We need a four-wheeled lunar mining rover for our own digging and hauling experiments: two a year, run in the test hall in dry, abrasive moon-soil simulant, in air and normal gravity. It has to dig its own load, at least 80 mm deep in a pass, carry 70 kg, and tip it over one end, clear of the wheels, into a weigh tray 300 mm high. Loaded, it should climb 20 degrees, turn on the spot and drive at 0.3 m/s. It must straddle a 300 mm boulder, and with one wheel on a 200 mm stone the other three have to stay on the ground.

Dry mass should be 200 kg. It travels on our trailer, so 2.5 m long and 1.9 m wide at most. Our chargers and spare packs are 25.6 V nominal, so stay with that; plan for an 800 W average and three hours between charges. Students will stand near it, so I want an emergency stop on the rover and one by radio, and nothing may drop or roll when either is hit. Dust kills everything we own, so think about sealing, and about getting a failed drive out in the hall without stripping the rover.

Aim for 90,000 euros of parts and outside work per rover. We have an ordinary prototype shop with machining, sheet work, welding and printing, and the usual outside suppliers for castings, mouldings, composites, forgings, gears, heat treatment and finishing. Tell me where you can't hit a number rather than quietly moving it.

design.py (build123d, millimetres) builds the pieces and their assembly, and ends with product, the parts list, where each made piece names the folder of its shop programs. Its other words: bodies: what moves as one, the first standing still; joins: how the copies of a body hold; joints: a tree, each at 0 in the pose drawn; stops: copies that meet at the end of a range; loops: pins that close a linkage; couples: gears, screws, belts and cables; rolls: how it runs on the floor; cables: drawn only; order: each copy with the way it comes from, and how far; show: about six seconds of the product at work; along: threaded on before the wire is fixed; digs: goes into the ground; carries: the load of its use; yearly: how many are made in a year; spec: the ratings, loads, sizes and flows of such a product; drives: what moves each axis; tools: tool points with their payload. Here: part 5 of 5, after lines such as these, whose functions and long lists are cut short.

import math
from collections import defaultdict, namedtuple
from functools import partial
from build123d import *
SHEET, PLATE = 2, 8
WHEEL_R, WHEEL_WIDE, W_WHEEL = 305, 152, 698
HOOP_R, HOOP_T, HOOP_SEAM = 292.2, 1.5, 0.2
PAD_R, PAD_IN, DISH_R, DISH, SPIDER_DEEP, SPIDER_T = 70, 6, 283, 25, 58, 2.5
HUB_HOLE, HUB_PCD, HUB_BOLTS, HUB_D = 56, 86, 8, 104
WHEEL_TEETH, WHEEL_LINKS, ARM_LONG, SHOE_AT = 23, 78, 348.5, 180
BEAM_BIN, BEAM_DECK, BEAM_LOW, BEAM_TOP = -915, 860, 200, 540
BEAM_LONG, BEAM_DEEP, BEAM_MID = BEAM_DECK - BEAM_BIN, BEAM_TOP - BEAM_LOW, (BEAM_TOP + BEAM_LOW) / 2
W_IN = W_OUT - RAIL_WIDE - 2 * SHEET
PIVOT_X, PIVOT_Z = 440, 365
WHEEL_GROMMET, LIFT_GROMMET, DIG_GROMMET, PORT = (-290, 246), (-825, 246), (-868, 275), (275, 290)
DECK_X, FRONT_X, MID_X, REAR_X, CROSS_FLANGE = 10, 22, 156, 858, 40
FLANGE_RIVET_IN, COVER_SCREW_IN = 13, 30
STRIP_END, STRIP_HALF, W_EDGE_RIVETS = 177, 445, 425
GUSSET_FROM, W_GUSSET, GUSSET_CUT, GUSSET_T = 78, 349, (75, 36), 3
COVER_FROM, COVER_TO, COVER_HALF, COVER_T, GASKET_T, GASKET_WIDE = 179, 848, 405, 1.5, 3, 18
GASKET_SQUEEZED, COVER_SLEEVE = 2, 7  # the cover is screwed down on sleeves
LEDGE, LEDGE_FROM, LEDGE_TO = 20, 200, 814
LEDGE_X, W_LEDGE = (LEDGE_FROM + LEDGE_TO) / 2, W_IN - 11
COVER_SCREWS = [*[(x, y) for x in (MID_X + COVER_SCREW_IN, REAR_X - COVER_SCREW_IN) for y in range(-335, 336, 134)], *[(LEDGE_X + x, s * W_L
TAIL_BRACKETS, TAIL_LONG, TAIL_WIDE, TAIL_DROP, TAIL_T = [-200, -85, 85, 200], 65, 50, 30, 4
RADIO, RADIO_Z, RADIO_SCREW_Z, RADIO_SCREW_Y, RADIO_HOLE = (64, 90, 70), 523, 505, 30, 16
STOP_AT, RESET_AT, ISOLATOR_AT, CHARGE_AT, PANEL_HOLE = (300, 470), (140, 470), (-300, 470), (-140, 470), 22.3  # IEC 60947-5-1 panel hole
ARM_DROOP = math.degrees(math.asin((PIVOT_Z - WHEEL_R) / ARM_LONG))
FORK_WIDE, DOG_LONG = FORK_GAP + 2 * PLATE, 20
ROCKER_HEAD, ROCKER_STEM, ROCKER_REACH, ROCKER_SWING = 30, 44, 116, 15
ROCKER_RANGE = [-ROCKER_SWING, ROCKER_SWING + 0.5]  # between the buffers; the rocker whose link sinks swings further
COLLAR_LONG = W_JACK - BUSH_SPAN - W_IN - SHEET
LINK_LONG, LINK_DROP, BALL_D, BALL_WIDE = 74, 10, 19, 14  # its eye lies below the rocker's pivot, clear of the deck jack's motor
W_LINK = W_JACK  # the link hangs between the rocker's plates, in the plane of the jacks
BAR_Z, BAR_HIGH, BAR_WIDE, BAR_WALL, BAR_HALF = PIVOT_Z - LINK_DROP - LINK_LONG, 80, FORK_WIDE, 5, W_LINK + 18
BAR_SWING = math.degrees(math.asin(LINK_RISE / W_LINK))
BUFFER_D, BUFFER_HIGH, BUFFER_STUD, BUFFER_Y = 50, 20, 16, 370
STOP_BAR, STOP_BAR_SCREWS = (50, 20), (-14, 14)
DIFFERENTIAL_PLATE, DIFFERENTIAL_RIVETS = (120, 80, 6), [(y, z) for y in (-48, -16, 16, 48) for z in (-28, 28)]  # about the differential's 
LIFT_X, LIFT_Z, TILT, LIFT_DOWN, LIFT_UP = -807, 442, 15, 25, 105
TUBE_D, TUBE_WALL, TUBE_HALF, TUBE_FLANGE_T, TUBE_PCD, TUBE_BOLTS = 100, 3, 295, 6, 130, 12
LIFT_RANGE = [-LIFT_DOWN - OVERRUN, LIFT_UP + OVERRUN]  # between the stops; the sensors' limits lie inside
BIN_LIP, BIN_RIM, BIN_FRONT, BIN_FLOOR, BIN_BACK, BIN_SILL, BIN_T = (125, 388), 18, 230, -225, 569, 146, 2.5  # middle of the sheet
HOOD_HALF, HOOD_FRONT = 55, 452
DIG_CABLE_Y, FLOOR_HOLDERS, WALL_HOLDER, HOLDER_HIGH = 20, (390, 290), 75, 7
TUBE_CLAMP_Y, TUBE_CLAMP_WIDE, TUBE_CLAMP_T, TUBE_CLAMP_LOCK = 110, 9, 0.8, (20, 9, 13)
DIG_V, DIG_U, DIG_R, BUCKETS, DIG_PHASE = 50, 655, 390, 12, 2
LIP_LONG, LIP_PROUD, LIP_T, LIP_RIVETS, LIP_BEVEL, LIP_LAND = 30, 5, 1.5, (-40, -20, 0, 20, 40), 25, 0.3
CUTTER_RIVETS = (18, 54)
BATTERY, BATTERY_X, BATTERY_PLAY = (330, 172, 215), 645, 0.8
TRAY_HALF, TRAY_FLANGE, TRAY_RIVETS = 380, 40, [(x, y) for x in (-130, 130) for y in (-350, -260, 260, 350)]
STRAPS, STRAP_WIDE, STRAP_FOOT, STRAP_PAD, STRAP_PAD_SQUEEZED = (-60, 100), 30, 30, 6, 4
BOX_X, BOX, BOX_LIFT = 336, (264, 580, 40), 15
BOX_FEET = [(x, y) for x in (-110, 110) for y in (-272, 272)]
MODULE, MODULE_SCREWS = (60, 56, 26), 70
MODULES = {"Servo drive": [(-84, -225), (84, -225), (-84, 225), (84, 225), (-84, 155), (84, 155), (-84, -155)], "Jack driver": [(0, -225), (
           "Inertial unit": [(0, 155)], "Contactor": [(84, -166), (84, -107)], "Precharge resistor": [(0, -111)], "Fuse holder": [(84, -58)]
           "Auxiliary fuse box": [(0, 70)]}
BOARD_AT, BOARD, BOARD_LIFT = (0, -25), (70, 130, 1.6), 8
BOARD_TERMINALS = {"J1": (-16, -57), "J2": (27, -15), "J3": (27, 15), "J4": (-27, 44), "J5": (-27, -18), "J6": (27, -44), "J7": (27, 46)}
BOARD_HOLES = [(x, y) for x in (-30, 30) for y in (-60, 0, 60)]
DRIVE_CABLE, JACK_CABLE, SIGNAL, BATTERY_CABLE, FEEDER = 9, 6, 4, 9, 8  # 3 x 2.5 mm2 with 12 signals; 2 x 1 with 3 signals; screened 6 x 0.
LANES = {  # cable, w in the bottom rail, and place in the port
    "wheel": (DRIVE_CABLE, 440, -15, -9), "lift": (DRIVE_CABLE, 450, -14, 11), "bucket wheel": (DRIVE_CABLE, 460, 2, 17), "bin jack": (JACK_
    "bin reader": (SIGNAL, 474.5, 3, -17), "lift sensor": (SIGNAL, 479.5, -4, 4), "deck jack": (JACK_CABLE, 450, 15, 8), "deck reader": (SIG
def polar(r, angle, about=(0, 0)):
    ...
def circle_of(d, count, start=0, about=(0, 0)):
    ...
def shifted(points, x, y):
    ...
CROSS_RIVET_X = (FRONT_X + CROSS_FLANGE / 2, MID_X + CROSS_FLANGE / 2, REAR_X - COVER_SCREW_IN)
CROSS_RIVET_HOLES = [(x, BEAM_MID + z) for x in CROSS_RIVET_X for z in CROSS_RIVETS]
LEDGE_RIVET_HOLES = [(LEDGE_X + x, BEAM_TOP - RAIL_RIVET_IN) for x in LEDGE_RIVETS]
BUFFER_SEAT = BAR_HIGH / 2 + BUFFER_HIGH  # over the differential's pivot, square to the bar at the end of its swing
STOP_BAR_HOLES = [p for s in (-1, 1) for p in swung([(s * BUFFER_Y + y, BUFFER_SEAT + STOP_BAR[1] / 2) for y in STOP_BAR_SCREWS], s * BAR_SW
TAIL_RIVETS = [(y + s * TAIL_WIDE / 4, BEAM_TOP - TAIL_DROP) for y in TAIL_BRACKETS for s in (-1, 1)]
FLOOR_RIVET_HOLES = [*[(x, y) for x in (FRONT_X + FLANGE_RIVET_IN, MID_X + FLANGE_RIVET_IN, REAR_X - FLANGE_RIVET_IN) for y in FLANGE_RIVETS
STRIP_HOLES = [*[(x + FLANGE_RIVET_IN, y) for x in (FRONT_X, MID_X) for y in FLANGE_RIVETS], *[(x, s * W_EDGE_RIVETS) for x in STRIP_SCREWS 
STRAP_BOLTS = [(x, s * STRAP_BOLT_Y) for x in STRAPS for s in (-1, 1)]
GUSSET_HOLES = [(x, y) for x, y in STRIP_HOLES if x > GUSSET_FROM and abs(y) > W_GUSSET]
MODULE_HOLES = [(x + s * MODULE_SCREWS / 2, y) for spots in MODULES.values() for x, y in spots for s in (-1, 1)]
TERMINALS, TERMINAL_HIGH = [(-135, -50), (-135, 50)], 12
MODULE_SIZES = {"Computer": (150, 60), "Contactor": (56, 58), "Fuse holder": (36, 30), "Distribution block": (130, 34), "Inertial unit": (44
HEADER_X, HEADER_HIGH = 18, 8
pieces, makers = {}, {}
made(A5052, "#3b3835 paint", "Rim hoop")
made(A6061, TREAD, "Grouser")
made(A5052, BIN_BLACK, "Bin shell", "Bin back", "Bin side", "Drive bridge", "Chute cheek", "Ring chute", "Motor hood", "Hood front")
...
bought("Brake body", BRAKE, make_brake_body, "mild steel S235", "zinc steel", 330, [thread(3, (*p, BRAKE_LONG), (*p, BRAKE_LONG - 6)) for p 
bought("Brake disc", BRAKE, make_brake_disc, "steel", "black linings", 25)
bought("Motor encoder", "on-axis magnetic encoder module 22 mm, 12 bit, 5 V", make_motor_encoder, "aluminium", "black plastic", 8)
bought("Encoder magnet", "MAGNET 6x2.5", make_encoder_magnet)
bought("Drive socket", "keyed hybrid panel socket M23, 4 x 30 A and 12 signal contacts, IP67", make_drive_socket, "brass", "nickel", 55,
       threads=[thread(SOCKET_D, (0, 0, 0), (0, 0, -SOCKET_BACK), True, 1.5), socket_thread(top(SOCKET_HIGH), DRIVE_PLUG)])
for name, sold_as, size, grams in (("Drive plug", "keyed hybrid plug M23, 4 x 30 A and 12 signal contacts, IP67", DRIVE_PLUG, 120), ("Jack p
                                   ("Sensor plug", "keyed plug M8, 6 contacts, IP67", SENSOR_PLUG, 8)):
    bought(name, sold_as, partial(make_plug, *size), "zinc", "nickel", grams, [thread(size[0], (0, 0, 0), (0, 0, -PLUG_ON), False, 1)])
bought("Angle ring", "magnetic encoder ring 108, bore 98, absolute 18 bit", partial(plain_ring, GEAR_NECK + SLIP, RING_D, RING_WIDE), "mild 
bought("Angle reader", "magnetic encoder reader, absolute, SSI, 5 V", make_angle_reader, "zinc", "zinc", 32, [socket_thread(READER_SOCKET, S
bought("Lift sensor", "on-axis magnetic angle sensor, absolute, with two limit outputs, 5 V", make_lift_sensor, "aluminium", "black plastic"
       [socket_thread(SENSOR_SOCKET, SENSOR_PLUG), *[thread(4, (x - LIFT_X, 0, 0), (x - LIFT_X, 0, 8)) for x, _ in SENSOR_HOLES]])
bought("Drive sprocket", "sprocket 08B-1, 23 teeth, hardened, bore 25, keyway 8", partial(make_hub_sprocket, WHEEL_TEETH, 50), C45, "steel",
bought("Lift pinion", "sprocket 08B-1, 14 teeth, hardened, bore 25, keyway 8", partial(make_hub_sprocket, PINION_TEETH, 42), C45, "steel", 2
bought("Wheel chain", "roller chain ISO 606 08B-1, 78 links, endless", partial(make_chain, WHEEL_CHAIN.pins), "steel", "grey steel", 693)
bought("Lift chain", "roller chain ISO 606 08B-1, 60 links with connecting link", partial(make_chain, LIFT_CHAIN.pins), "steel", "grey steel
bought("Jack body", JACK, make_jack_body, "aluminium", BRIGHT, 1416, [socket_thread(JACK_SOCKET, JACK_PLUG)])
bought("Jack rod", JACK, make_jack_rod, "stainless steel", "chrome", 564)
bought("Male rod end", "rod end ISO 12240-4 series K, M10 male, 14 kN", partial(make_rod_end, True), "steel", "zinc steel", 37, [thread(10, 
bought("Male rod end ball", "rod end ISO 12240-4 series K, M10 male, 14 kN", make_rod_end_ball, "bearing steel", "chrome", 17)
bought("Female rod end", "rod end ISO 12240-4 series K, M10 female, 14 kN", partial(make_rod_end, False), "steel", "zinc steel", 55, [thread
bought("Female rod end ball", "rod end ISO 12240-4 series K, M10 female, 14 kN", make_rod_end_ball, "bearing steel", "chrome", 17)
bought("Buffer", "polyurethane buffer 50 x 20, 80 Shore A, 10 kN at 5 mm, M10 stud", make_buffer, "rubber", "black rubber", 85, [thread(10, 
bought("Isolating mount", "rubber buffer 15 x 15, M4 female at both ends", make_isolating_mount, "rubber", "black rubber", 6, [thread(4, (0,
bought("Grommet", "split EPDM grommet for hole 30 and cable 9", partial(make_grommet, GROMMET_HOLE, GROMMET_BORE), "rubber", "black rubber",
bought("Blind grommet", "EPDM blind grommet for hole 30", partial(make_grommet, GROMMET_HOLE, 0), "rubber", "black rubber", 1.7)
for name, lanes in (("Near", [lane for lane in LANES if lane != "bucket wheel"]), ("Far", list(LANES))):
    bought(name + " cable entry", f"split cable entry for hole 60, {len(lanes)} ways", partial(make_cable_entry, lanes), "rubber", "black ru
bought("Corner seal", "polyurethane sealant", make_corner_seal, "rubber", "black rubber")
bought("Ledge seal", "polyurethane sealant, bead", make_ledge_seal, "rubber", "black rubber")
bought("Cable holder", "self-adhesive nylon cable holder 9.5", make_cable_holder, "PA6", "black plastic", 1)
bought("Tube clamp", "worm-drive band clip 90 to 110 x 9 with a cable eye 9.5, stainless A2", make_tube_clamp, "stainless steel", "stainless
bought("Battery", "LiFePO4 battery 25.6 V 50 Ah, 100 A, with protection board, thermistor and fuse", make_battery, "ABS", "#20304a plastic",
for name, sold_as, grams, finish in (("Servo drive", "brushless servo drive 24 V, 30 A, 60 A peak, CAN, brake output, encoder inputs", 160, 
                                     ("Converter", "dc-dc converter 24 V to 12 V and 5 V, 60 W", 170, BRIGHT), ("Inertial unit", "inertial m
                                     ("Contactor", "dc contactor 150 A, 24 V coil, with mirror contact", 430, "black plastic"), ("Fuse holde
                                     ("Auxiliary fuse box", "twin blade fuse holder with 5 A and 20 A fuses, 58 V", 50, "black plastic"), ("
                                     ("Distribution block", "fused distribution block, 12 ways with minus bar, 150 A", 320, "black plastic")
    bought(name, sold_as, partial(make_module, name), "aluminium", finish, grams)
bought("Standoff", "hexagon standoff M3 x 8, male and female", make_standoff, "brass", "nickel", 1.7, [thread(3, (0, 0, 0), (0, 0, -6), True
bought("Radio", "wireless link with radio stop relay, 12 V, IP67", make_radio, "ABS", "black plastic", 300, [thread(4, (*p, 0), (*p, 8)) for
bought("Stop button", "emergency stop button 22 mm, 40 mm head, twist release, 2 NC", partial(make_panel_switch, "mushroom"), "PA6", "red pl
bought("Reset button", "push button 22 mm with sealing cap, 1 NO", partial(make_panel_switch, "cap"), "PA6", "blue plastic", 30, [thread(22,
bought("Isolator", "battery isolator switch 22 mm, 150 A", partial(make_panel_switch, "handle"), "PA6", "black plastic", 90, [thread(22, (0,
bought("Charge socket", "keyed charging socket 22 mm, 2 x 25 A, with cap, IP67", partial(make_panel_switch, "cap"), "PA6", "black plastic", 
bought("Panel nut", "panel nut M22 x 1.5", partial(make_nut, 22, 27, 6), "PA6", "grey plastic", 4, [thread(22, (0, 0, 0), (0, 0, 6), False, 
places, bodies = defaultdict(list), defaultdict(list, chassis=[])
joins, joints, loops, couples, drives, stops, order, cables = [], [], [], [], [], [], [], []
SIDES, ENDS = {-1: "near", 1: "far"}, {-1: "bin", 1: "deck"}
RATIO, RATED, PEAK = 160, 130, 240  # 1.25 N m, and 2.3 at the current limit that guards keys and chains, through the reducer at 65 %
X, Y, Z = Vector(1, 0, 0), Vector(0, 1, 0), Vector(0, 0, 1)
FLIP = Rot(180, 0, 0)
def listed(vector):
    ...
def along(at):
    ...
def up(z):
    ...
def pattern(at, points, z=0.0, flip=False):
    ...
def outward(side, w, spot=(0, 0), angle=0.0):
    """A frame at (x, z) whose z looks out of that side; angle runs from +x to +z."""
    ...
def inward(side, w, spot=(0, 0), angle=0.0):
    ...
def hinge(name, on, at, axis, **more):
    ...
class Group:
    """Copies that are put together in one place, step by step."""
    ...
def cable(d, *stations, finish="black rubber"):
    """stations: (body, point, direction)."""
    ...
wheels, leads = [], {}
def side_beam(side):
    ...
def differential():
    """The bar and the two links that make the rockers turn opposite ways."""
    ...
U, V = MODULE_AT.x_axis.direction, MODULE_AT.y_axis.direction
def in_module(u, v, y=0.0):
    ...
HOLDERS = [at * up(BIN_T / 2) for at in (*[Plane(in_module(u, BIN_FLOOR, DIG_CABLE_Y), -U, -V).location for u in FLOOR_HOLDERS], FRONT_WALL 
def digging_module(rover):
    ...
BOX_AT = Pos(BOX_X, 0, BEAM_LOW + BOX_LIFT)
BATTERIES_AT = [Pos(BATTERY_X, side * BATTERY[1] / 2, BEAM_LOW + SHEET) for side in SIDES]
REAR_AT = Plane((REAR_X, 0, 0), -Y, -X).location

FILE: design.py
def equipment(rover, floor, rear):
    below, tray_at = Pos(0, 0, BEAM_LOW - SHEET), Pos(BATTERY_X, 0, BEAM_LOW)
    tray = rover.put("Battery tray", tray_at, Z * 20, X * 10, Z * 220, X * -10, Z * 160)
    rover.rivets(pattern(tray_at, TRAY_RIVETS, -SHEET, True), floor, tray)
    for at in BATTERIES_AT:
        rover.put("Battery", at, Z * 400)
    for k, x in enumerate(STRAPS, 1):
        strap = Group(f"strap {k}", "chassis")
        strap.put("Strap pad", tray_at * Pos(x, 0, SHEET + BATTERY[2]), Z * -240, glue=strap.put("Battery strap", tray_at * Pos(x, 0, SHEET)))
        rover.take(strap, Z * 400)
    rover.many("Cap screw M6x16", pattern(tray_at, STRAP_BOLTS, 2 * SHEET), 400)
    rover.many("Lock nut M6", pattern(tray_at, STRAP_BOLTS, -SHEET, True))
    box = Group("electronics", "chassis")
    sheet = box.put("Electronics box", BOX_AT)
    box.clinch(4, pattern(BOX_AT, MODULE_HOLES, flip=True), sheet)
    box.clinch(3, pattern(BOX_AT, shifted(BOARD_HOLES, *BOARD_AT), flip=True), sheet)
    box.many("Isolating mount", pattern(BOX_AT, BOX_FEET, flip=True))
    box.many("Button screw M4x6", pattern(BOX_AT, BOX_FEET, SHEET))
    for name, spots in MODULES.items():
        box.many(name, pattern(BOX_AT, spots, SHEET), 90)
    box.many("Button screw M4x8", pattern(BOX_AT, MODULE_HOLES, SHEET + 3), 90)
    board_at = BOX_AT * Pos(*BOARD_AT, SHEET + BOARD_LIFT)
    box.many("Standoff", pattern(board_at, BOARD_HOLES, -BOARD_LIFT), 90)
    box.put("Stop board", board_at, Z * 90)
    box.many("Cap screw M3x6", pattern(board_at, BOARD_HOLES, BOARD[2]), 90)
    rover.take(box, Z * 400)
    rover.many("Button screw M4x6", pattern(below, shifted(BOX_FEET, BOX_X, 0), flip=True))
    for name, spot in (("Stop button", STOP_AT), ("Reset button", RESET_AT), ("Isolator", ISOLATOR_AT), ("Charge socket", CHARGE_AT)):
        rover.many(name, pattern(REAR_AT, [spot], flip=True))
        rover.many("Panel nut", pattern(REAR_AT, [spot], SHEET))
    rover.put("Radio", Plane((REAR_X, 0, RADIO_SCREW_Z), Y, X).location, X * 40)
    rover.many("Button screw M4x8", pattern(REAR_AT, circle_of(2 * RADIO_SCREW_Y, 2, about=(0, RADIO_SCREW_Z)), SHEET))
    for y in TAIL_BRACKETS:
        bracket = rover.put("Tail bracket", Pos(REAR_X, y, BEAM_TOP), X * 80)
        rover.rivets(pattern(REAR_AT, [p for p in TAIL_RIVETS if abs(p[0] + y) < TAIL_WIDE], -TAIL_T, True), bracket, rear, piece="Long rivet")

def build_rover():
    rover, sides = Group("rover", "chassis"), {}
    hinge("lift", "chassis", (LIFT_X, 0, LIFT_Z), -Y, range=LIFT_RANGE)
    far, sides[1] = side_beam(1)
    near, sides[-1] = side_beam(-1)
    links, bar = differential()
    webs = {}

    def cross_member(group, name, x, way, move):
        at = Plane((x, 0, BEAM_MID), Y * way, X * way).location
        corners = [at * Location((a * W_IN, b * BEAM_DEEP / 2), 90 * k) for k, (a, b) in enumerate(((1, 1), (-1, 1), (-1, -1), (1, -1)))]
        member = Group(name.lower() + " cross beam", "chassis")
        web = webs[x + way * FLANGE_RIVET_IN] = member.put(name + " cross beam", at)
        joins.extend([bead, web, "glue"] for bead in member.many("Corner seal", corners, -50))
        if name == "Middle":
            plate = member.put("Differential plate", at * Pos(0, BAR_Z - BEAM_MID, SHEET), X * 60)
            member.rivets(pattern(at, shifted(DIFFERENTIAL_RIVETS, 0, BAR_Z - BEAM_MID), flip=True), web, plate, piece="Plate rivet")
        if nuts := [p for p in STRIP_HOLES if p[0] == x + way * FLANGE_RIVET_IN]:
            member.clinch(5, pattern(Pos(), nuts, BEAM_TOP - SHEET, True), web)
        if nuts := [p for p in COVER_SCREWS if p[0] == x + way * COVER_SCREW_IN]:
            member.clinch(4, pattern(Pos(), nuts, BEAM_TOP - SHEET, True), web)
        group.take(member, move)

    links.put("Differential shaft", Plane((FRONT_X + SHEET, 0, BAR_Z), Y, X).location, X * -120, body="chassis")
    links.put("Pivot collar", Plane((MID_X - COLLAR_LONG, 0, BAR_Z), Y, X).location, X * 40, body="chassis")
    cross_member(links, "Front", FRONT_X, 1, X * -40)
    seats = {side: Pos(ROCKER_REACH, 0, BAR_Z) * Rot(side * BAR_SWING, 0, 0) * Pos(0, side * BUFFER_Y, BUFFER_SEAT) for side in SIDES}
    for seat in seats.values():
        links.put("Stop bar", seat * up(STOP_BAR[1] / 2), X * 60, body="chassis")
    cross_member(links, "Middle", MID_X, 1, X * 40)
    links.end_screw(Plane((FRONT_X, 0, BAR_Z), Y, -X).location, "chassis")
    links.end_screw(Plane((MID_X + SHEET + DIFFERENTIAL_PLATE[2], 0, BAR_Z), Y, X).location, "chassis")
    for x, way in ((FRONT_X, -1), (MID_X + SHEET, 1)):
        links.many("Button screw M8x16", [Plane((x, y, z), Y, X * way).location for y, z in STOP_BAR_HOLES], body="chassis")
    rover.take(far)
    rover.take(links, Z * -30, Y * -120)  # each link passes under its rocker's inner plate and rises into the fork
    rover.take(near, Z * 30, Y * -120)
    for side, name in SIDES.items():
        pin, out = (ROCKER_REACH, BAR_Z + LINK_LONG), Y * side
        for frame in (outward(side, W_LINK, pin), inward(side, W_LINK, pin)):
            rover.put("Ball spacer", frame * up(BALL_WIDE / 2), X * 25, out * -160, Z * 220, body=name + " rocker")
        rover.put("Fork pin", inward(side, W_LINK - FORK_WIDE / 2, pin), out * -160, Z * 220, body=name + " rocker")
        buffer = rover.put("Buffer", seats[side] * FLIP, along(seats[side]) * (-2 - BUFFER_STUD), out * -80, Z * 220)
        stops.append({"joint": "near rocker", "at": ROCKER_RANGE[side > 0], "between": [bar, buffer]})
    cross_member(rover, "Rear", REAR_X, -1, X * 60)
    for web, rivet_x in zip(webs.values(), CROSS_RIVET_X):
        for side in SIDES:
            rover.rivets([inward(side, W_IN - SHEET, p) for p in CROSS_RIVET_HOLES if p[0] == rivet_x], web, sides[side]["inner"])

    floor = rover.put("Floor", up(BEAM_LOW - SHEET), Z * -40)
    for rivet, (x, y) in zip(rover.many("Rivet", pattern(Pos(), FLOOR_RIVET_HOLES, BEAM_LOW - SHEET, True)), FLOOR_RIVET_HOLES):
        joins.extend([rivet, other, "stake"] for other in (floor, webs[x] if abs(y) < W_IN else sides[round(y / W_EDGE_RIVETS)]["lower"]))
    equipment(rover, floor, webs[REAR_X - FLANGE_RIVET_IN])
    for side in SIDES:
        angle = Group(SIDES[side] + " ledge", "chassis")
        ledge = angle.put("Deck ledge", Plane((LEDGE_X, side * W_IN, BEAM_TOP), X * -side, Y * -side).location)
        angle.clinch(4, pattern(Pos(), [p for p in COVER_SCREWS if p[1] == side * W_LEDGE], BEAM_TOP - SHEET, True), ledge)
        rover.take(angle, Z * 80)
        rover.rivets([inward(side, W_IN - SHEET, p) for p in LEDGE_RIVET_HOLES], ledge, sides[side]["upper"], piece="Long rivet")
        for x in (MID_X + CROSS_FLANGE + LEDGE_FROM, REAR_X - CROSS_FLANGE + LEDGE_TO):
            rover.put("Ledge seal", Pos(x / 2, side * (W_IN - LEDGE / 2), BEAM_TOP), Z * 20, glue=ledge)
    rover.put("Deck strip", up(BEAM_TOP), Z * 60)
    for at in (up(BEAM_TOP + SHEET), up(BEAM_TOP + SHEET + GUSSET_T) * FLIP):
        rover.put("Deck gusset", at, Z * 60)
    rover.many("Button screw M5x8", pattern(Pos(), [p for p in STRIP_HOLES if p not in GUSSET_HOLES], BEAM_TOP + SHEET))
    rover.many("Button screw M5x10", pattern(Pos(), GUSSET_HOLES, BEAM_TOP + SHEET + GUSSET_T))
    rover.put("Deck gasket", up(BEAM_TOP), Z * 60)
    rover.many("Cover sleeve", pattern(Pos(), COVER_SCREWS, BEAM_TOP))
    rover.put("Deck cover", up(BEAM_TOP + GASKET_SQUEEZED), Z * 60)
    rover.many("Button screw M4x10", pattern(Pos(), COVER_SCREWS, BEAM_TOP + GASKET_SQUEEZED + COVER_T))
    digging_module(rover)
    for unit, at, _ in wheels:
        rover.take(unit, along(at) * 60)
        rover.many("Cap screw M6x150", pattern(at, circle_of(HUB_PCD, HUB_BOLTS), WHEEL_WIDE - PAD_IN), 180, unit.body)
    order.extend(rover.steps)


build_rover()


# ======== Harness
def fixed(x, y, z, way):
    return "chassis", Vector(x, y, z), way


def header(name, k, row, pin=0):
    """A station on one of a unit's two rows of plugs, looking into it."""
    x, y = MODULES[name][k]
    return "chassis", (BOX_AT * Pos(x + row * HEADER_X, y + pin, SHEET + MODULE_SIZES.get(name, MODULE[1:])[1] + HEADER_HIGH)).position, -Z


def board_terminal(name):
    return "chassis", (BOX_AT * Pos(*BOARD_AT, SHEET + BOARD_LIFT + BOARD[2]) * Pos(*BOARD_TERMINALS[name])).position, -Z


def leaving(station):
    return *station[:2], -station[2]


def arch(d, start, end, finish="black rubber"):
    """A cable from one plug of the electronics box over to another."""
    a, b = start[1], end[1]
    span = Vector(b.X - a.X, b.Y - a.Y)
    way, r = span.normalized(), min(span.length / 2, 5 * d)
    level = max(a.Z, b.Z) + r + span.length / 8
    crown = [fixed(p.X, p.Y, level, way) for p in ((a + way * r, b - way * r) if span.length > 2 * r + 5 else ((a + b) / 2,))]
    cable(d, leaving(start), fixed(a.X, a.Y, level - r, Z), *crown, fixed(b.X, b.Y, level - r, -Z), end, finish=finish)


def through_port(side, lane, end):
    """From inside the beam to a plug."""
    *_, dx, dz = LANES[lane]
    port, goal = Vector(PORT[0] + dx, side * W_IN, PORT[1] + dz), end[1]
    way = Vector(goal.X - port.X, goal.Y - port.Y).normalized()
    over = goal - way * 40 + Z * 40
    return ("chassis", port, Y * -side), ("chassis", over, way), end


def along_rail(side, lane, start, end):
    """Along the bottom rail from x = start, and up to the port."""
    d, w, dx, dz = LANES[lane]
    x, y, z, r = PORT[0] + dx, side * w, BEAM_LOW + SHEET + d / 2 + 0.3, min(w - W_IN, 44)
    return fixed(start, y, z, X), fixed(x - 48, y, z, X), fixed(x, y, PORT[1] + dz - r, Z), *through_port(side, lane, end)


def wire_side(side):
    name, out, k, (gx, gz) = SIDES[side], Y * side, 1 + side, WHEEL_GROMMET
    jacks, low = partial(header, "Jack driver", k // 2), BEAM_LOW + 15
    cable(DRIVE_CABLE, leads[name + " bin"], fixed(gx - 35, side * 312, 226, X - Z * 0.4), fixed(gx + 9, side * 352, 230, out + Z * 0.4), fixed(gx, side * W_IN, gz, out),
          fixed(gx + 34, side * 442, gz - 10, X - Z * 0.5), *along_rail(side, "wheel", gx + 102, header("Servo drive", k, -1)))
    cable(DRIVE_CABLE, leads[name + " deck"], fixed(PIVOT_X - 150, side * 310, 450, -X - (out + Z) * 0.7), fixed(PIVOT_X - 100, side * 265, 320, X - out * 0.3 - Z * 0.6), header("Servo drive", k + 1, -1))
    cable(JACK_CABLE, leads[name + " bin jack"], fixed(-272, side * 468.5, 390, -Z), fixed(-272, side * 468.5, 250, -Z), *along_rail(side, "bin jack", -227, jacks(-1, side * 16)))
    cable(JACK_CABLE, leads[name + " deck jack"], fixed(PORT[0] + 15, side * 450, 380, -Z), *through_port(side, "deck jack", jacks(-1, side * 4)))
    cable(SIGNAL, leads[name + " bin reader"], *along_rail(side, "bin reader", 45 - PIVOT_X, jacks(-1, side * -8)))
    cable(SIGNAL, leads[name + " deck reader"], fixed(PIVOT_X - 35, side * 480, low, -X), fixed(PORT[0] + 70, side * 470, low, -X), fixed(PORT[0] + 15, side * 460, 245, Z),
          *through_port(side, "deck reader", jacks(-1, side * -18)))


def wire_digger():
    (lx, lz), (dx, dz), under_tube, behind = LIFT_GROMMET, DIG_GROMMET, -TUBE_D / 2 - HOLDER_HIGH, BEAM_BIN + 12
    for side, k in ((1, 4), (-1, 6)):
        name, out = SIDES[side] + " lift", Y * side
        cable(DRIVE_CABLE, leads[name], fixed(lx, side * 262, lz + 40, out), fixed(lx, side * (W_IN - 20), lz, out), fixed(lx, side * (W_IN + 5), lz, out), fixed(lx + 36, side * 450, lz - 15, X - Z * 0.5),
              *along_rail(side, "lift", lx + 120, header("Servo drive", k, -1, side * 12)))
        cable(SIGNAL, leads[name + " sensor"], fixed(behind, side * 488, LIFT_Z - 45, -Z), fixed(behind, side * 484, 250, -Z), *along_rail(side, "lift sensor", behind + 45, header("Servo drive", k, -1, side * -12)))
    held = [("lift", (at * up(HOLDER_HIGH)).position, at.x_axis.direction) for at in HOLDERS]
    cable(DRIVE_CABLE, leads["bucket wheel"], ("lift", in_module(HOOD_FRONT + 28, BIN_FLOOR + 22), -V), ("lift", in_module(HOOD_FRONT - 12, BIN_FLOOR - 16, DIG_CABLE_Y / 2), -U), *held[:2],
          ("lift", in_module(BIN_FRONT - 8, BIN_FLOOR - 9, DIG_CABLE_Y), V - U), held[2], ("lift", in_module(140, under_tube, 50), -U), ("lift", in_module(0, under_tube, TUBE_CLAMP_Y), -U),
          fixed(dx, 225, BEAM_LOW + 25, Y),  # this loop pays out as the cable winds on the tube
          fixed(dx, W_IN - 60, dz, Y), fixed(dx, W_IN + 5, dz, Y), fixed(dx + 45, 460, dz - 25, X - Z * 0.6), *along_rail(1, "bucket wheel", dx + 145, header("Servo drive", 5, -1)))


def wire_bay():
    red, stud, high = "red rubber", BATTERY[2] + TERMINAL_HIGH / 2, STOP_AT[1]
    fuse, contactor, block, converter, computer, small_fuse = (partial(header, name, 0) for name in ("Fuse holder", "Contactor", "Distribution block", "Converter", "Computer", "Auxiliary fuse box"))
    second, resistor = partial(header, "Contactor", 1), partial(header, "Precharge resistor", 0)
    for k, at in enumerate(BATTERIES_AT):
        for (x, y), end, finish in zip(TERMINALS, (fuse(1, 18 * k - 9), block(1, 110 * k - 55)), (red, "black rubber")):
            start = (at * Pos(x - 11, y, stud)).position
            cable(BATTERY_CABLE, ("chassis", start, -X), fixed(end[1].X, start.Y, start.Z - 45, -Z), end, finish=finish)
    back = REAR_X - 45
    for end, dz in ((fuse(-1), -5), (contactor(1, -14), 5)):
        x, y, _ = end[1]
        cable(BATTERY_CABLE, fixed(back, -ISOLATOR_AT[0], high + dz, -X), fixed(x, y + 60, high + dz, -Y), fixed(x, y, high - 60, -Z), end, finish=red)
    arch(BATTERY_CABLE, contactor(-1, -14), second(1, -14), red)
    arch(BATTERY_CABLE, second(-1, 16), block(1, -30), red)
    arch(SIGNAL, second(1, 4), resistor(-1), red)
    arch(SIGNAL, resistor(1), second(-1, 2), red)
    arch(SIGNAL, contactor(1, 12), small_fuse(1, -8), red)
    arch(SIGNAL, small_fuse(-1, -8), converter(1, -16), red)
    arch(SIGNAL, small_fuse(-1, 8), fuse(-1, 10), red)
    for end, dz, finish in ((small_fuse(1, 8), 4, red), (block(1, 25), -4, "black rubber")):
        x, y, _ = end[1]
        cable(SIGNAL, fixed(back, -CHARGE_AT[0], high + dz, -X), fixed(x + 60, y + 15, high + dz - 15, -X), fixed(x, y, high - 80, -Z), end, finish=finish)
    arch(SIGNAL, block(1, 0), converter(1, 0))
    drivers = [("Servo drive", 6), ("Servo drive", 0), ("Jack driver", 0), ("Servo drive", 1), ("Servo drive", 4), ("Servo drive", 2), ("Jack driver", 1), ("Servo drive", 3), ("Servo drive", 5)]
    for k, driver in enumerate(drivers):
        arch(FEEDER, block(-1, 14 * k - 56), header(*driver, 1))
    for bus, pin in ((drivers[:4], -60), (drivers[4:] + [("Inertial unit", 0)], 60)):
        for start, driver in zip([computer(-1, pin)] + [header(*driver, 1, 16) for driver in bus], bus):
            arch(SIGNAL, start, header(*driver, 1, -16), "violet plastic")
    arch(SIGNAL, converter(-1, 12), computer(1, -60))
    arch(SIGNAL, converter(-1, 0), header("Inertial unit", 0, -1))
    arch(SIGNAL, converter(1, 16), board_terminal("J1"))
    arch(SIGNAL, computer(1, 60), board_terminal("J5"))
    arch(SIGNAL, board_terminal("J4"), contactor(-1, 14))
    arch(SIGNAL, board_terminal("J6"), second(-1, -14))
    radio = partial(fixed, REAR_X - 12)
    for start, end in ((fixed(back, -STOP_AT[0], high, -X), board_terminal("J2")), (radio(-4.2, RADIO_SCREW_Z, -X), converter(-1, -14)), (radio(0, RADIO_SCREW_Z, -X), board_terminal("J3")),
                       (radio(4.2, RADIO_SCREW_Z, -X), computer(1, 20)), (fixed(back, -RESET_AT[0], high, -X), board_terminal("J7"))):
        x, y, _ = end[1]
        cable(SIGNAL, start, fixed(x + 60, y, start[1].Z - 15, -X), fixed(x, y, start[1].Z - 75, -Z), end)


wire_side(-1)
wire_side(1)
wire_digger()
wire_bay()


def copies(piece):
    shape = makers[piece]()
    return [at * shape for at in places[piece]]


if __name__ == "__main__":
    assembly = Compound(children=[
        *copies("Rim hoop"),  # Rim hoop
        *copies("Grouser"),  # Grouser
        *copies("Bin shell"),  # Bin shell
        *copies("Bin back"),  # Bin back
        *copies("Bin side"),  # Bin side
        *copies("Drive bridge"),  # Drive bridge
        *copies("Chute cheek"),  # Chute cheek
        *copies("Ring chute"),  # Ring chute
        *copies("Motor hood"),  # Motor hood
        *copies("Hood front"),  # Hood front
        *copies("Front cross beam"),  # Front cross beam
        *copies("Middle cross beam"),  # Middle cross beam
        *copies("Rear cross beam"),  # Rear cross beam
        *copies("Floor"),  # Floor
        *copies("Deck strip"),  # Deck strip
        *copies("Deck gusset"),  # Deck gusset
        *copies("Deck cover"),  # Deck cover
        *copies("Tail bracket"),  # Tail bracket
        *copies("Battery tray"),  # Battery tray
        *copies("Battery strap"),  # Battery strap
        *copies("Electronics box"),  # Electronics box
        *copies("Outer skin"),  # Outer skin
        *copies("Inner skin"),  # Inner skin
        *copies("Drive hatch"),  # Drive hatch
        *copies("Jack hatch"),  # Jack hatch
        *copies("Lift cover"),  # Lift cover
        *copies("Near bottom rail"),  # Near bottom rail
        *copies("Far bottom rail"),  # Far bottom rail
        *copies("End plate"),  # End plate
        *copies("Arm cover"),  # Arm cover
        *copies("Bucket disc"),  # Bucket disc
        *copies("Bucket ring"),  # Bucket ring
        *copies("Near top rail"),  # Near top rail
        *copies("Far top rail"),  # Far top rail
        *copies("Inner spider"),  # Inner spider
        *copies("Outer spider"),  # Outer spider
        *copies("Arm case"),  # Arm case
        *copies("Hub plate"),  # Hub plate
        *copies("Shoulder housing"),  # Shoulder housing
        *copies("Hub spacer"),  # Hub spacer
        *copies("Pilot ring"),  # Pilot ring
        *copies("Hub housing"),  # Hub housing
        *copies("Preload ring"),  # Preload ring
        *copies("Shoulder packer"),  # Shoulder packer
        *copies("Shoulder doubler"),  # Shoulder doubler
        *copies("Motor housing"),  # Motor housing
        *copies("End bell"),  # End bell
        *copies("Motor cap"),  # Motor cap
        *copies("Rocker hub"),  # Rocker hub
        *copies("Pivot collar"),  # Pivot collar
        *copies("Differential hub"),  # Differential hub
        *copies("Differential bar"),  # Differential bar
        *copies("End rib"),  # End rib
        *copies("Eye block"),  # Eye block
        *copies("Shoulder tie"),  # Shoulder tie
        *copies("Cross tie"),  # Cross tie
        *copies("Lift plate"),  # Lift plate
        *copies("Deck ledge"),  # Deck ledge
        *copies("Bin arm"),  # Bin arm
        *copies("Nut ring"),  # Nut ring
        *copies("Nut strip"),  # Nut strip
        *copies("Shoe slide"),  # Shoe slide
        *copies("Cross tube"),  # Cross tube
        *copies("Tube flange"),  # Tube flange
        *copies("Drive drum"),  # Drive drum
        *copies("Cover rib"),  # Cover rib
        *copies("Stop bar"),  # Stop bar
        *copies("Pivot spacer"),  # Pivot spacer
        *copies("Differential plate"),  # Differential plate
        *copies("Axle"),  # Axle
        *copies("Gear housing"),  # Gear housing
        *copies("Bearing spacer"),  # Bearing spacer
        *copies("Seal land"),  # Seal land
        *copies("Crank"),  # Crank
        *copies("Rocker plate"),  # Rocker plate
        *copies("Rocker post"),  # Rocker post
        *copies("Differential shaft"),  # Differential shaft
        *copies("Lift post"),  # Lift post
        *copies("Rocker foot"),  # Rocker foot
        *copies("Rotor shaft"),  # Rotor shaft
        *copies("Rotor spacer"),  # Rotor spacer
        *copies("Bucket hub"),  # Bucket hub
        *copies("Output shaft"),  # Output shaft
        *copies("Axle sprocket"),  # Axle sprocket
        *copies("Lift sprocket"),  # Lift sprocket
        *copies("Stop lever"),  # Stop lever
        *copies("Pin nut"),  # Pin nut
        *copies("End washer"),  # End washer
        *copies("Bearing retainer"),  # Bearing retainer
        *copies("Tube shim"),  # Tube shim
        *copies("Cutting lip"),  # Cutting lip
        *copies("Side cutter"),  # Side cutter
        *copies("Axle sleeve"),  # Axle sleeve
        *copies("Chain shoe"),  # Chain shoe
        *copies("Stop sleeve"),  # Stop sleeve
        *copies("Thrust pad"),  # Thrust pad
        *copies("Bucket"),  # Bucket
        *copies("Deck gasket"),  # Deck gasket
        *copies("Strap pad"),  # Strap pad
        *copies("Dust ring"),  # Dust ring
        *copies("Stop board"),  # Stop board
        *copies("Cap screw M3x6"),  # Cap screw M3x6
        *copies("Cap screw M3x8"),  # Cap screw M3x8
        *copies("Cap screw M3x20"),  # Cap screw M3x20
        *copies("Cap screw M3x35"),  # Cap screw M3x35
        *copies("Cap screw M4x10"),  # Cap screw M4x10
        *copies("Cap screw M5x14"),  # Cap screw M5x14
        *copies("Cap screw M5x16"),  # Cap screw M5x16
        *copies("Cap screw M5x30"),  # Cap screw M5x30
        *copies("Cap screw M5x40"),  # Cap screw M5x40
        *copies("Cap screw M6x12"),  # Cap screw M6x12
        *copies("Cap screw M6x16"),  # Cap screw M6x16
        *copies("Cap screw M6x20"),  # Cap screw M6x20
        *copies("Cap screw M6x25"),  # Cap screw M6x25
        *copies("Cap screw M6x50"),  # Cap screw M6x50
        *copies("Cap screw M6x150"),  # Cap screw M6x150
        *copies("Cap screw M8x16"),  # Cap screw M8x16
        *copies("Cap screw M8x85"),  # Cap screw M8x85
        *copies("Button screw M4x6"),  # Button screw M4x6
        *copies("Button screw M4x8"),  # Button screw M4x8
        *copies("Button screw M4x10"),  # Button screw M4x10
        *copies("Button screw M5x8"),  # Button screw M5x8
        *copies("Button screw M5x10"),  # Button screw M5x10
        *copies("Button screw M5x16"),  # Button screw M5x16
        *copies("Button screw M6x10"),  # Button screw M6x10
        *copies("Button screw M6x12"),  # Button screw M6x12
        *copies("Button screw M6x20"),  # Button screw M6x20
        *copies("Button screw M6x25"),  # Button screw M6x25
        *copies("Button screw M8x16"),  # Button screw M8x16
        *copies("Button screw M8x20"),  # Button screw M8x20
        *copies("Sunk screw M5x12"),  # Sunk screw M5x12
        *copies("Insert"),  # Insert
        *copies("Rivet washer"),  # Rivet washer
        *copies("Washer"),  # Washer
        *copies("Large washer"),  # Large washer
        *copies("Dowel"),  # Dowel
        *copies("Long dowel"),  # Long dowel
        *copies("Wave washer"),  # Wave washer
        *copies("Lock nut M6"),  # Lock nut M6
        *copies("Lock nut M8"),  # Lock nut M8
        *copies("Clinch nut M3"),  # Clinch nut M3
        *copies("Clinch nut M4"),  # Clinch nut M4
        *copies("Clinch nut M5"),  # Clinch nut M5
        *copies("Clinch nut M6"),  # Clinch nut M6
        *copies("Cable clip"),  # Cable clip
        *copies("Jam nut"),  # Jam nut
        *copies("Fork pin"),  # Fork pin
        *copies("Pin washer"),  # Pin washer
        *copies("Rivet"),  # Rivet
        *copies("Long rivet"),  # Long rivet
        *copies("Plate rivet"),  # Plate rivet
        *copies("Lip rivet"),  # Lip rivet
        *copies("Rim rivet"),  # Rim rivet
        *copies("Lifting eye"),  # Lifting eye
        *copies("Plug washer"),  # Plug washer
        *copies("Ball spacer"),  # Ball spacer
        *copies("Link spacer"),  # Link spacer
        *copies("Lift spacer"),  # Lift spacer
        *copies("Slide spacer"),  # Slide spacer
        *copies("Cover sleeve"),  # Cover sleeve
        *copies("Output key"),  # Output key
        *copies("Rotor key"),  # Rotor key
        *copies("Output bearing outer"),  # Output bearing outer
        *copies("Output bearing inner"),  # Output bearing inner
        *copies("Hub bearing outer"),  # Hub bearing outer
        *copies("Hub bearing inner"),  # Hub bearing inner
        *copies("Pivot bearing outer"),  # Pivot bearing outer
        *copies("Pivot bearing inner"),  # Pivot bearing inner
        *copies("Front motor bearing outer"),  # Front motor bearing outer
        *copies("Front motor bearing inner"),  # Front motor bearing inner
        *copies("Rear motor bearing outer"),  # Rear motor bearing outer
        *copies("Rear motor bearing inner"),  # Rear motor bearing inner
        *copies("Output seal"),  # Output seal
        *copies("Hub seal"),  # Hub seal
        *copies("Pivot seal"),  # Pivot seal
        *copies("Seal sleeve"),  # Seal sleeve
        *copies("Bush"),  # Bush
        *copies("Circular spline"),  # Circular spline
        *copies("Flexspline"),  # Flexspline
        *copies("Wave generator"),  # Wave generator
        *copies("Motor stator"),  # Motor stator
        *copies("Motor rotor"),  # Motor rotor
        *copies("Brake body"),  # Brake body
        *copies("Brake disc"),  # Brake disc
        *copies("Motor encoder"),  # Motor encoder
        *copies("Encoder magnet"),  # Encoder magnet
        *copies("Drive socket"),  # Drive socket
        *copies("Drive plug"),  # Drive plug
        *copies("Jack plug"),  # Jack plug
        *copies("Sensor plug"),  # Sensor plug
        *copies("Angle ring"),  # Angle ring
        *copies("Angle reader"),  # Angle reader
        *copies("Lift sensor"),  # Lift sensor
        *copies("Drive sprocket"),  # Drive sprocket
        *copies("Lift pinion"),  # Lift pinion
        *copies("Wheel chain"),  # Wheel chain
        *copies("Lift chain"),  # Lift chain
        *copies("Jack body"),  # Jack body
        *copies("Jack rod"),  # Jack rod
        *copies("Male rod end"),  # Male rod end
        *copies("Male rod end ball"),  # Male rod end ball
        *copies("Female rod end"),  # Female rod end
        *copies("Female rod end ball"),  # Female rod end ball
        *copies("Buffer"),  # Buffer
        *copies("Isolating mount"),  # Isolating mount
        *copies("Grommet"),  # Grommet
        *copies("Blind grommet"),  # Blind grommet
        *copies("Near cable entry"),  # Near cable entry
        *copies("Far cable entry"),  # Far cable entry
        *copies("Corner seal"),  # Corner seal
        *copies("Ledge seal"),  # Ledge seal
        *copies("Cable holder"),  # Cable holder
        *copies("Tube clamp"),  # Tube clamp
        *copies("Battery"),  # Battery
        *copies("Servo drive"),  # Servo drive
        *copies("Jack driver"),  # Jack driver
        *copies("Converter"),  # Converter
        *copies("Inertial unit"),  # Inertial unit
        *copies("Contactor"),  # Contactor
        *copies("Fuse holder"),  # Fuse holder
        *copies("Auxiliary fuse box"),  # Auxiliary fuse box
        *copies("Precharge resistor"),  # Precharge resistor
        *copies("Distribution block"),  # Distribution block
        *copies("Computer"),  # Computer
        *copies("Standoff"),  # Standoff
        *copies("Radio"),  # Radio
        *copies("Stop button"),  # Stop button
        *copies("Reset button"),  # Reset button
        *copies("Isolator"),  # Isolator
        *copies("Charge socket"),  # Charge socket
        *copies("Panel nut"),  # Panel nut
    ])

ARMS = [f"{side} {end} arm" for side in SIDES.values() for end in ENDS.values()]
FAR_BIN_TREAD = listed((-polar(ARM_LONG, ARM_DROOP, (PIVOT_X, 0))[0], W_WHEEL + WHEEL_WIDE / 2, WHEEL_R - HOOP_R))
LOWEST_CUTTER = listed((places["Side cutter"][BUCKETS // 2] * Pos(0, CUTTER_RIVETS[-1], LIP_T)).position)
product = {
    "name": "Polaris lunar mining rover",
    "yearly": 2,
    "pieces": pieces,
    "bodies": dict(bodies),
    "joins": joins,
    "joints": joints,
    "loops": loops,
    "couples": couples,
    "stops": stops,
    "drives": drives,
    "tools": [{"on": "Bin shell-1", "at": listed(in_module(420, -75)), "payload_kg": 70}],
    "rolls": {"along": [1, 0, 0], "wheels": [tread for _, _, tread in wheels]},
    "digs": [name for name in bodies["bucket wheel"] if name.startswith(("Bucket-", "Cutting lip", "Side cutter", "Lip rivet", "Rivet washer"))],

    "carries": [{"on": ["Bin shell-1"], "newtons": 690}],
    # Rails
    #   battery 25.6 V, 125 A: two packs in parallel, 25 mm2 > fuse holder > isolator > two contactors in series; minus on the distribution block's bar
    #   drives 25.6 V, 125 A (80 A driving and digging, 117 A with four wheels at peak): contactors > distribution block > one fused 2 x 4 mm2 feeder to each servo drive (40 A) and jack driver (15 A)
    #   precharge 2.6 A: the first contactor fills the drives' capacitors through the resistor, which the second then bridges
    #   control 25.6 V, 3 A: taken ahead of the contactors > auxiliary fuse box (5 A) > converter > stop board J1 (1 A fuse)
    #   charge 29.2 V, 15 A: charge socket, 2.5 mm2 > auxiliary fuse box (20 A) > fuse holder, so that the packs charge with the isolator off
    #   12 V, 4 A: converter > computer and radio.  5 V, 1 A: converter > inertial unit; each drive gives 5 V to its own sensors
    # Loads
    #   four wheel motors (16 A, 29 A at peak), their brakes, Hall sensors and encoders: servo drives 1 to 4 (30 A), one hybrid drive cable and 30 A plug each
    #   two lift motors with brakes and encoders: servo drives 5 and 7, drive cables; each side's lift sensor and its limits: the same drive, signal cable with plug
    #   bucket wheel motor, brake and encoder: servo drive 6, drive cable that runs under the bin and winds on the torque tube
    #   four jacks (4 A) with their potentiometers, and four arm angle readers, which together give the rockers' swing: jack drivers 1 and 2, jack and signal cables with plugs
    #   stop button (stop board J2), the radio's stop relay (J3) and the computer's watchdog (J5) each drop the board's latch and both contactors (J4, J6): all drives are cut and the brakes close
    #   reset button (J7): sets the latch, but only while both contactors' mirror contacts show them open; the stop button's second contact lies in the second contactor's coil
    #   computer: two CAN lines through all drivers and the inertial unit, Ethernet to the radio; through J5 it reads the latch, and closes the second contactor once the drives report their voltage;
    #   it holds the mean draw to 800 W, and the depth of a pass to 90
    "cables": cables,
    "order": order,
    "show": [{"move": {"lift": -20, **dict.fromkeys(ARMS, -14), "bucket wheel": 90}, "seconds": 1}, {"move": {"roll": 300, "bucket wheel": 420}, "seconds": 2, "steady": True},
             {"move": {"lift": 0, **dict.fromkeys(ARMS, 0), "bucket wheel": 480}, "seconds": 0.8},
             {"move": {"roll": -200}, "seconds": 1}, {"move": {"lift": 100}, "seconds": 1.3}, {"move": {"lift": 0, "roll": 0}, "seconds": 1.3}],
    "spec": {"grams": 200000, "size": [None, 1700, None], "volts": 25.6, "watts": 800, "run_hours": 3,
             "loads": [*[{"on": "Rim hoop-1", "newtons": newtons, "way": way, "at": FAR_BIN_TREAD} for newtons, way in ((1139, [0, 1, 0]), (734, [1, 0, 0]), (1837, [0, 0, 1]))],  # turning, climbing, a drop
                       {"on": f"Side cutter-{BUCKETS // 2 + 1}", "newtons": round(4000 * RATED / WHEEL_R), "way": listed(-U), "at": LOWEST_CUTTER}]},  # all four wheels push it against a stone
}
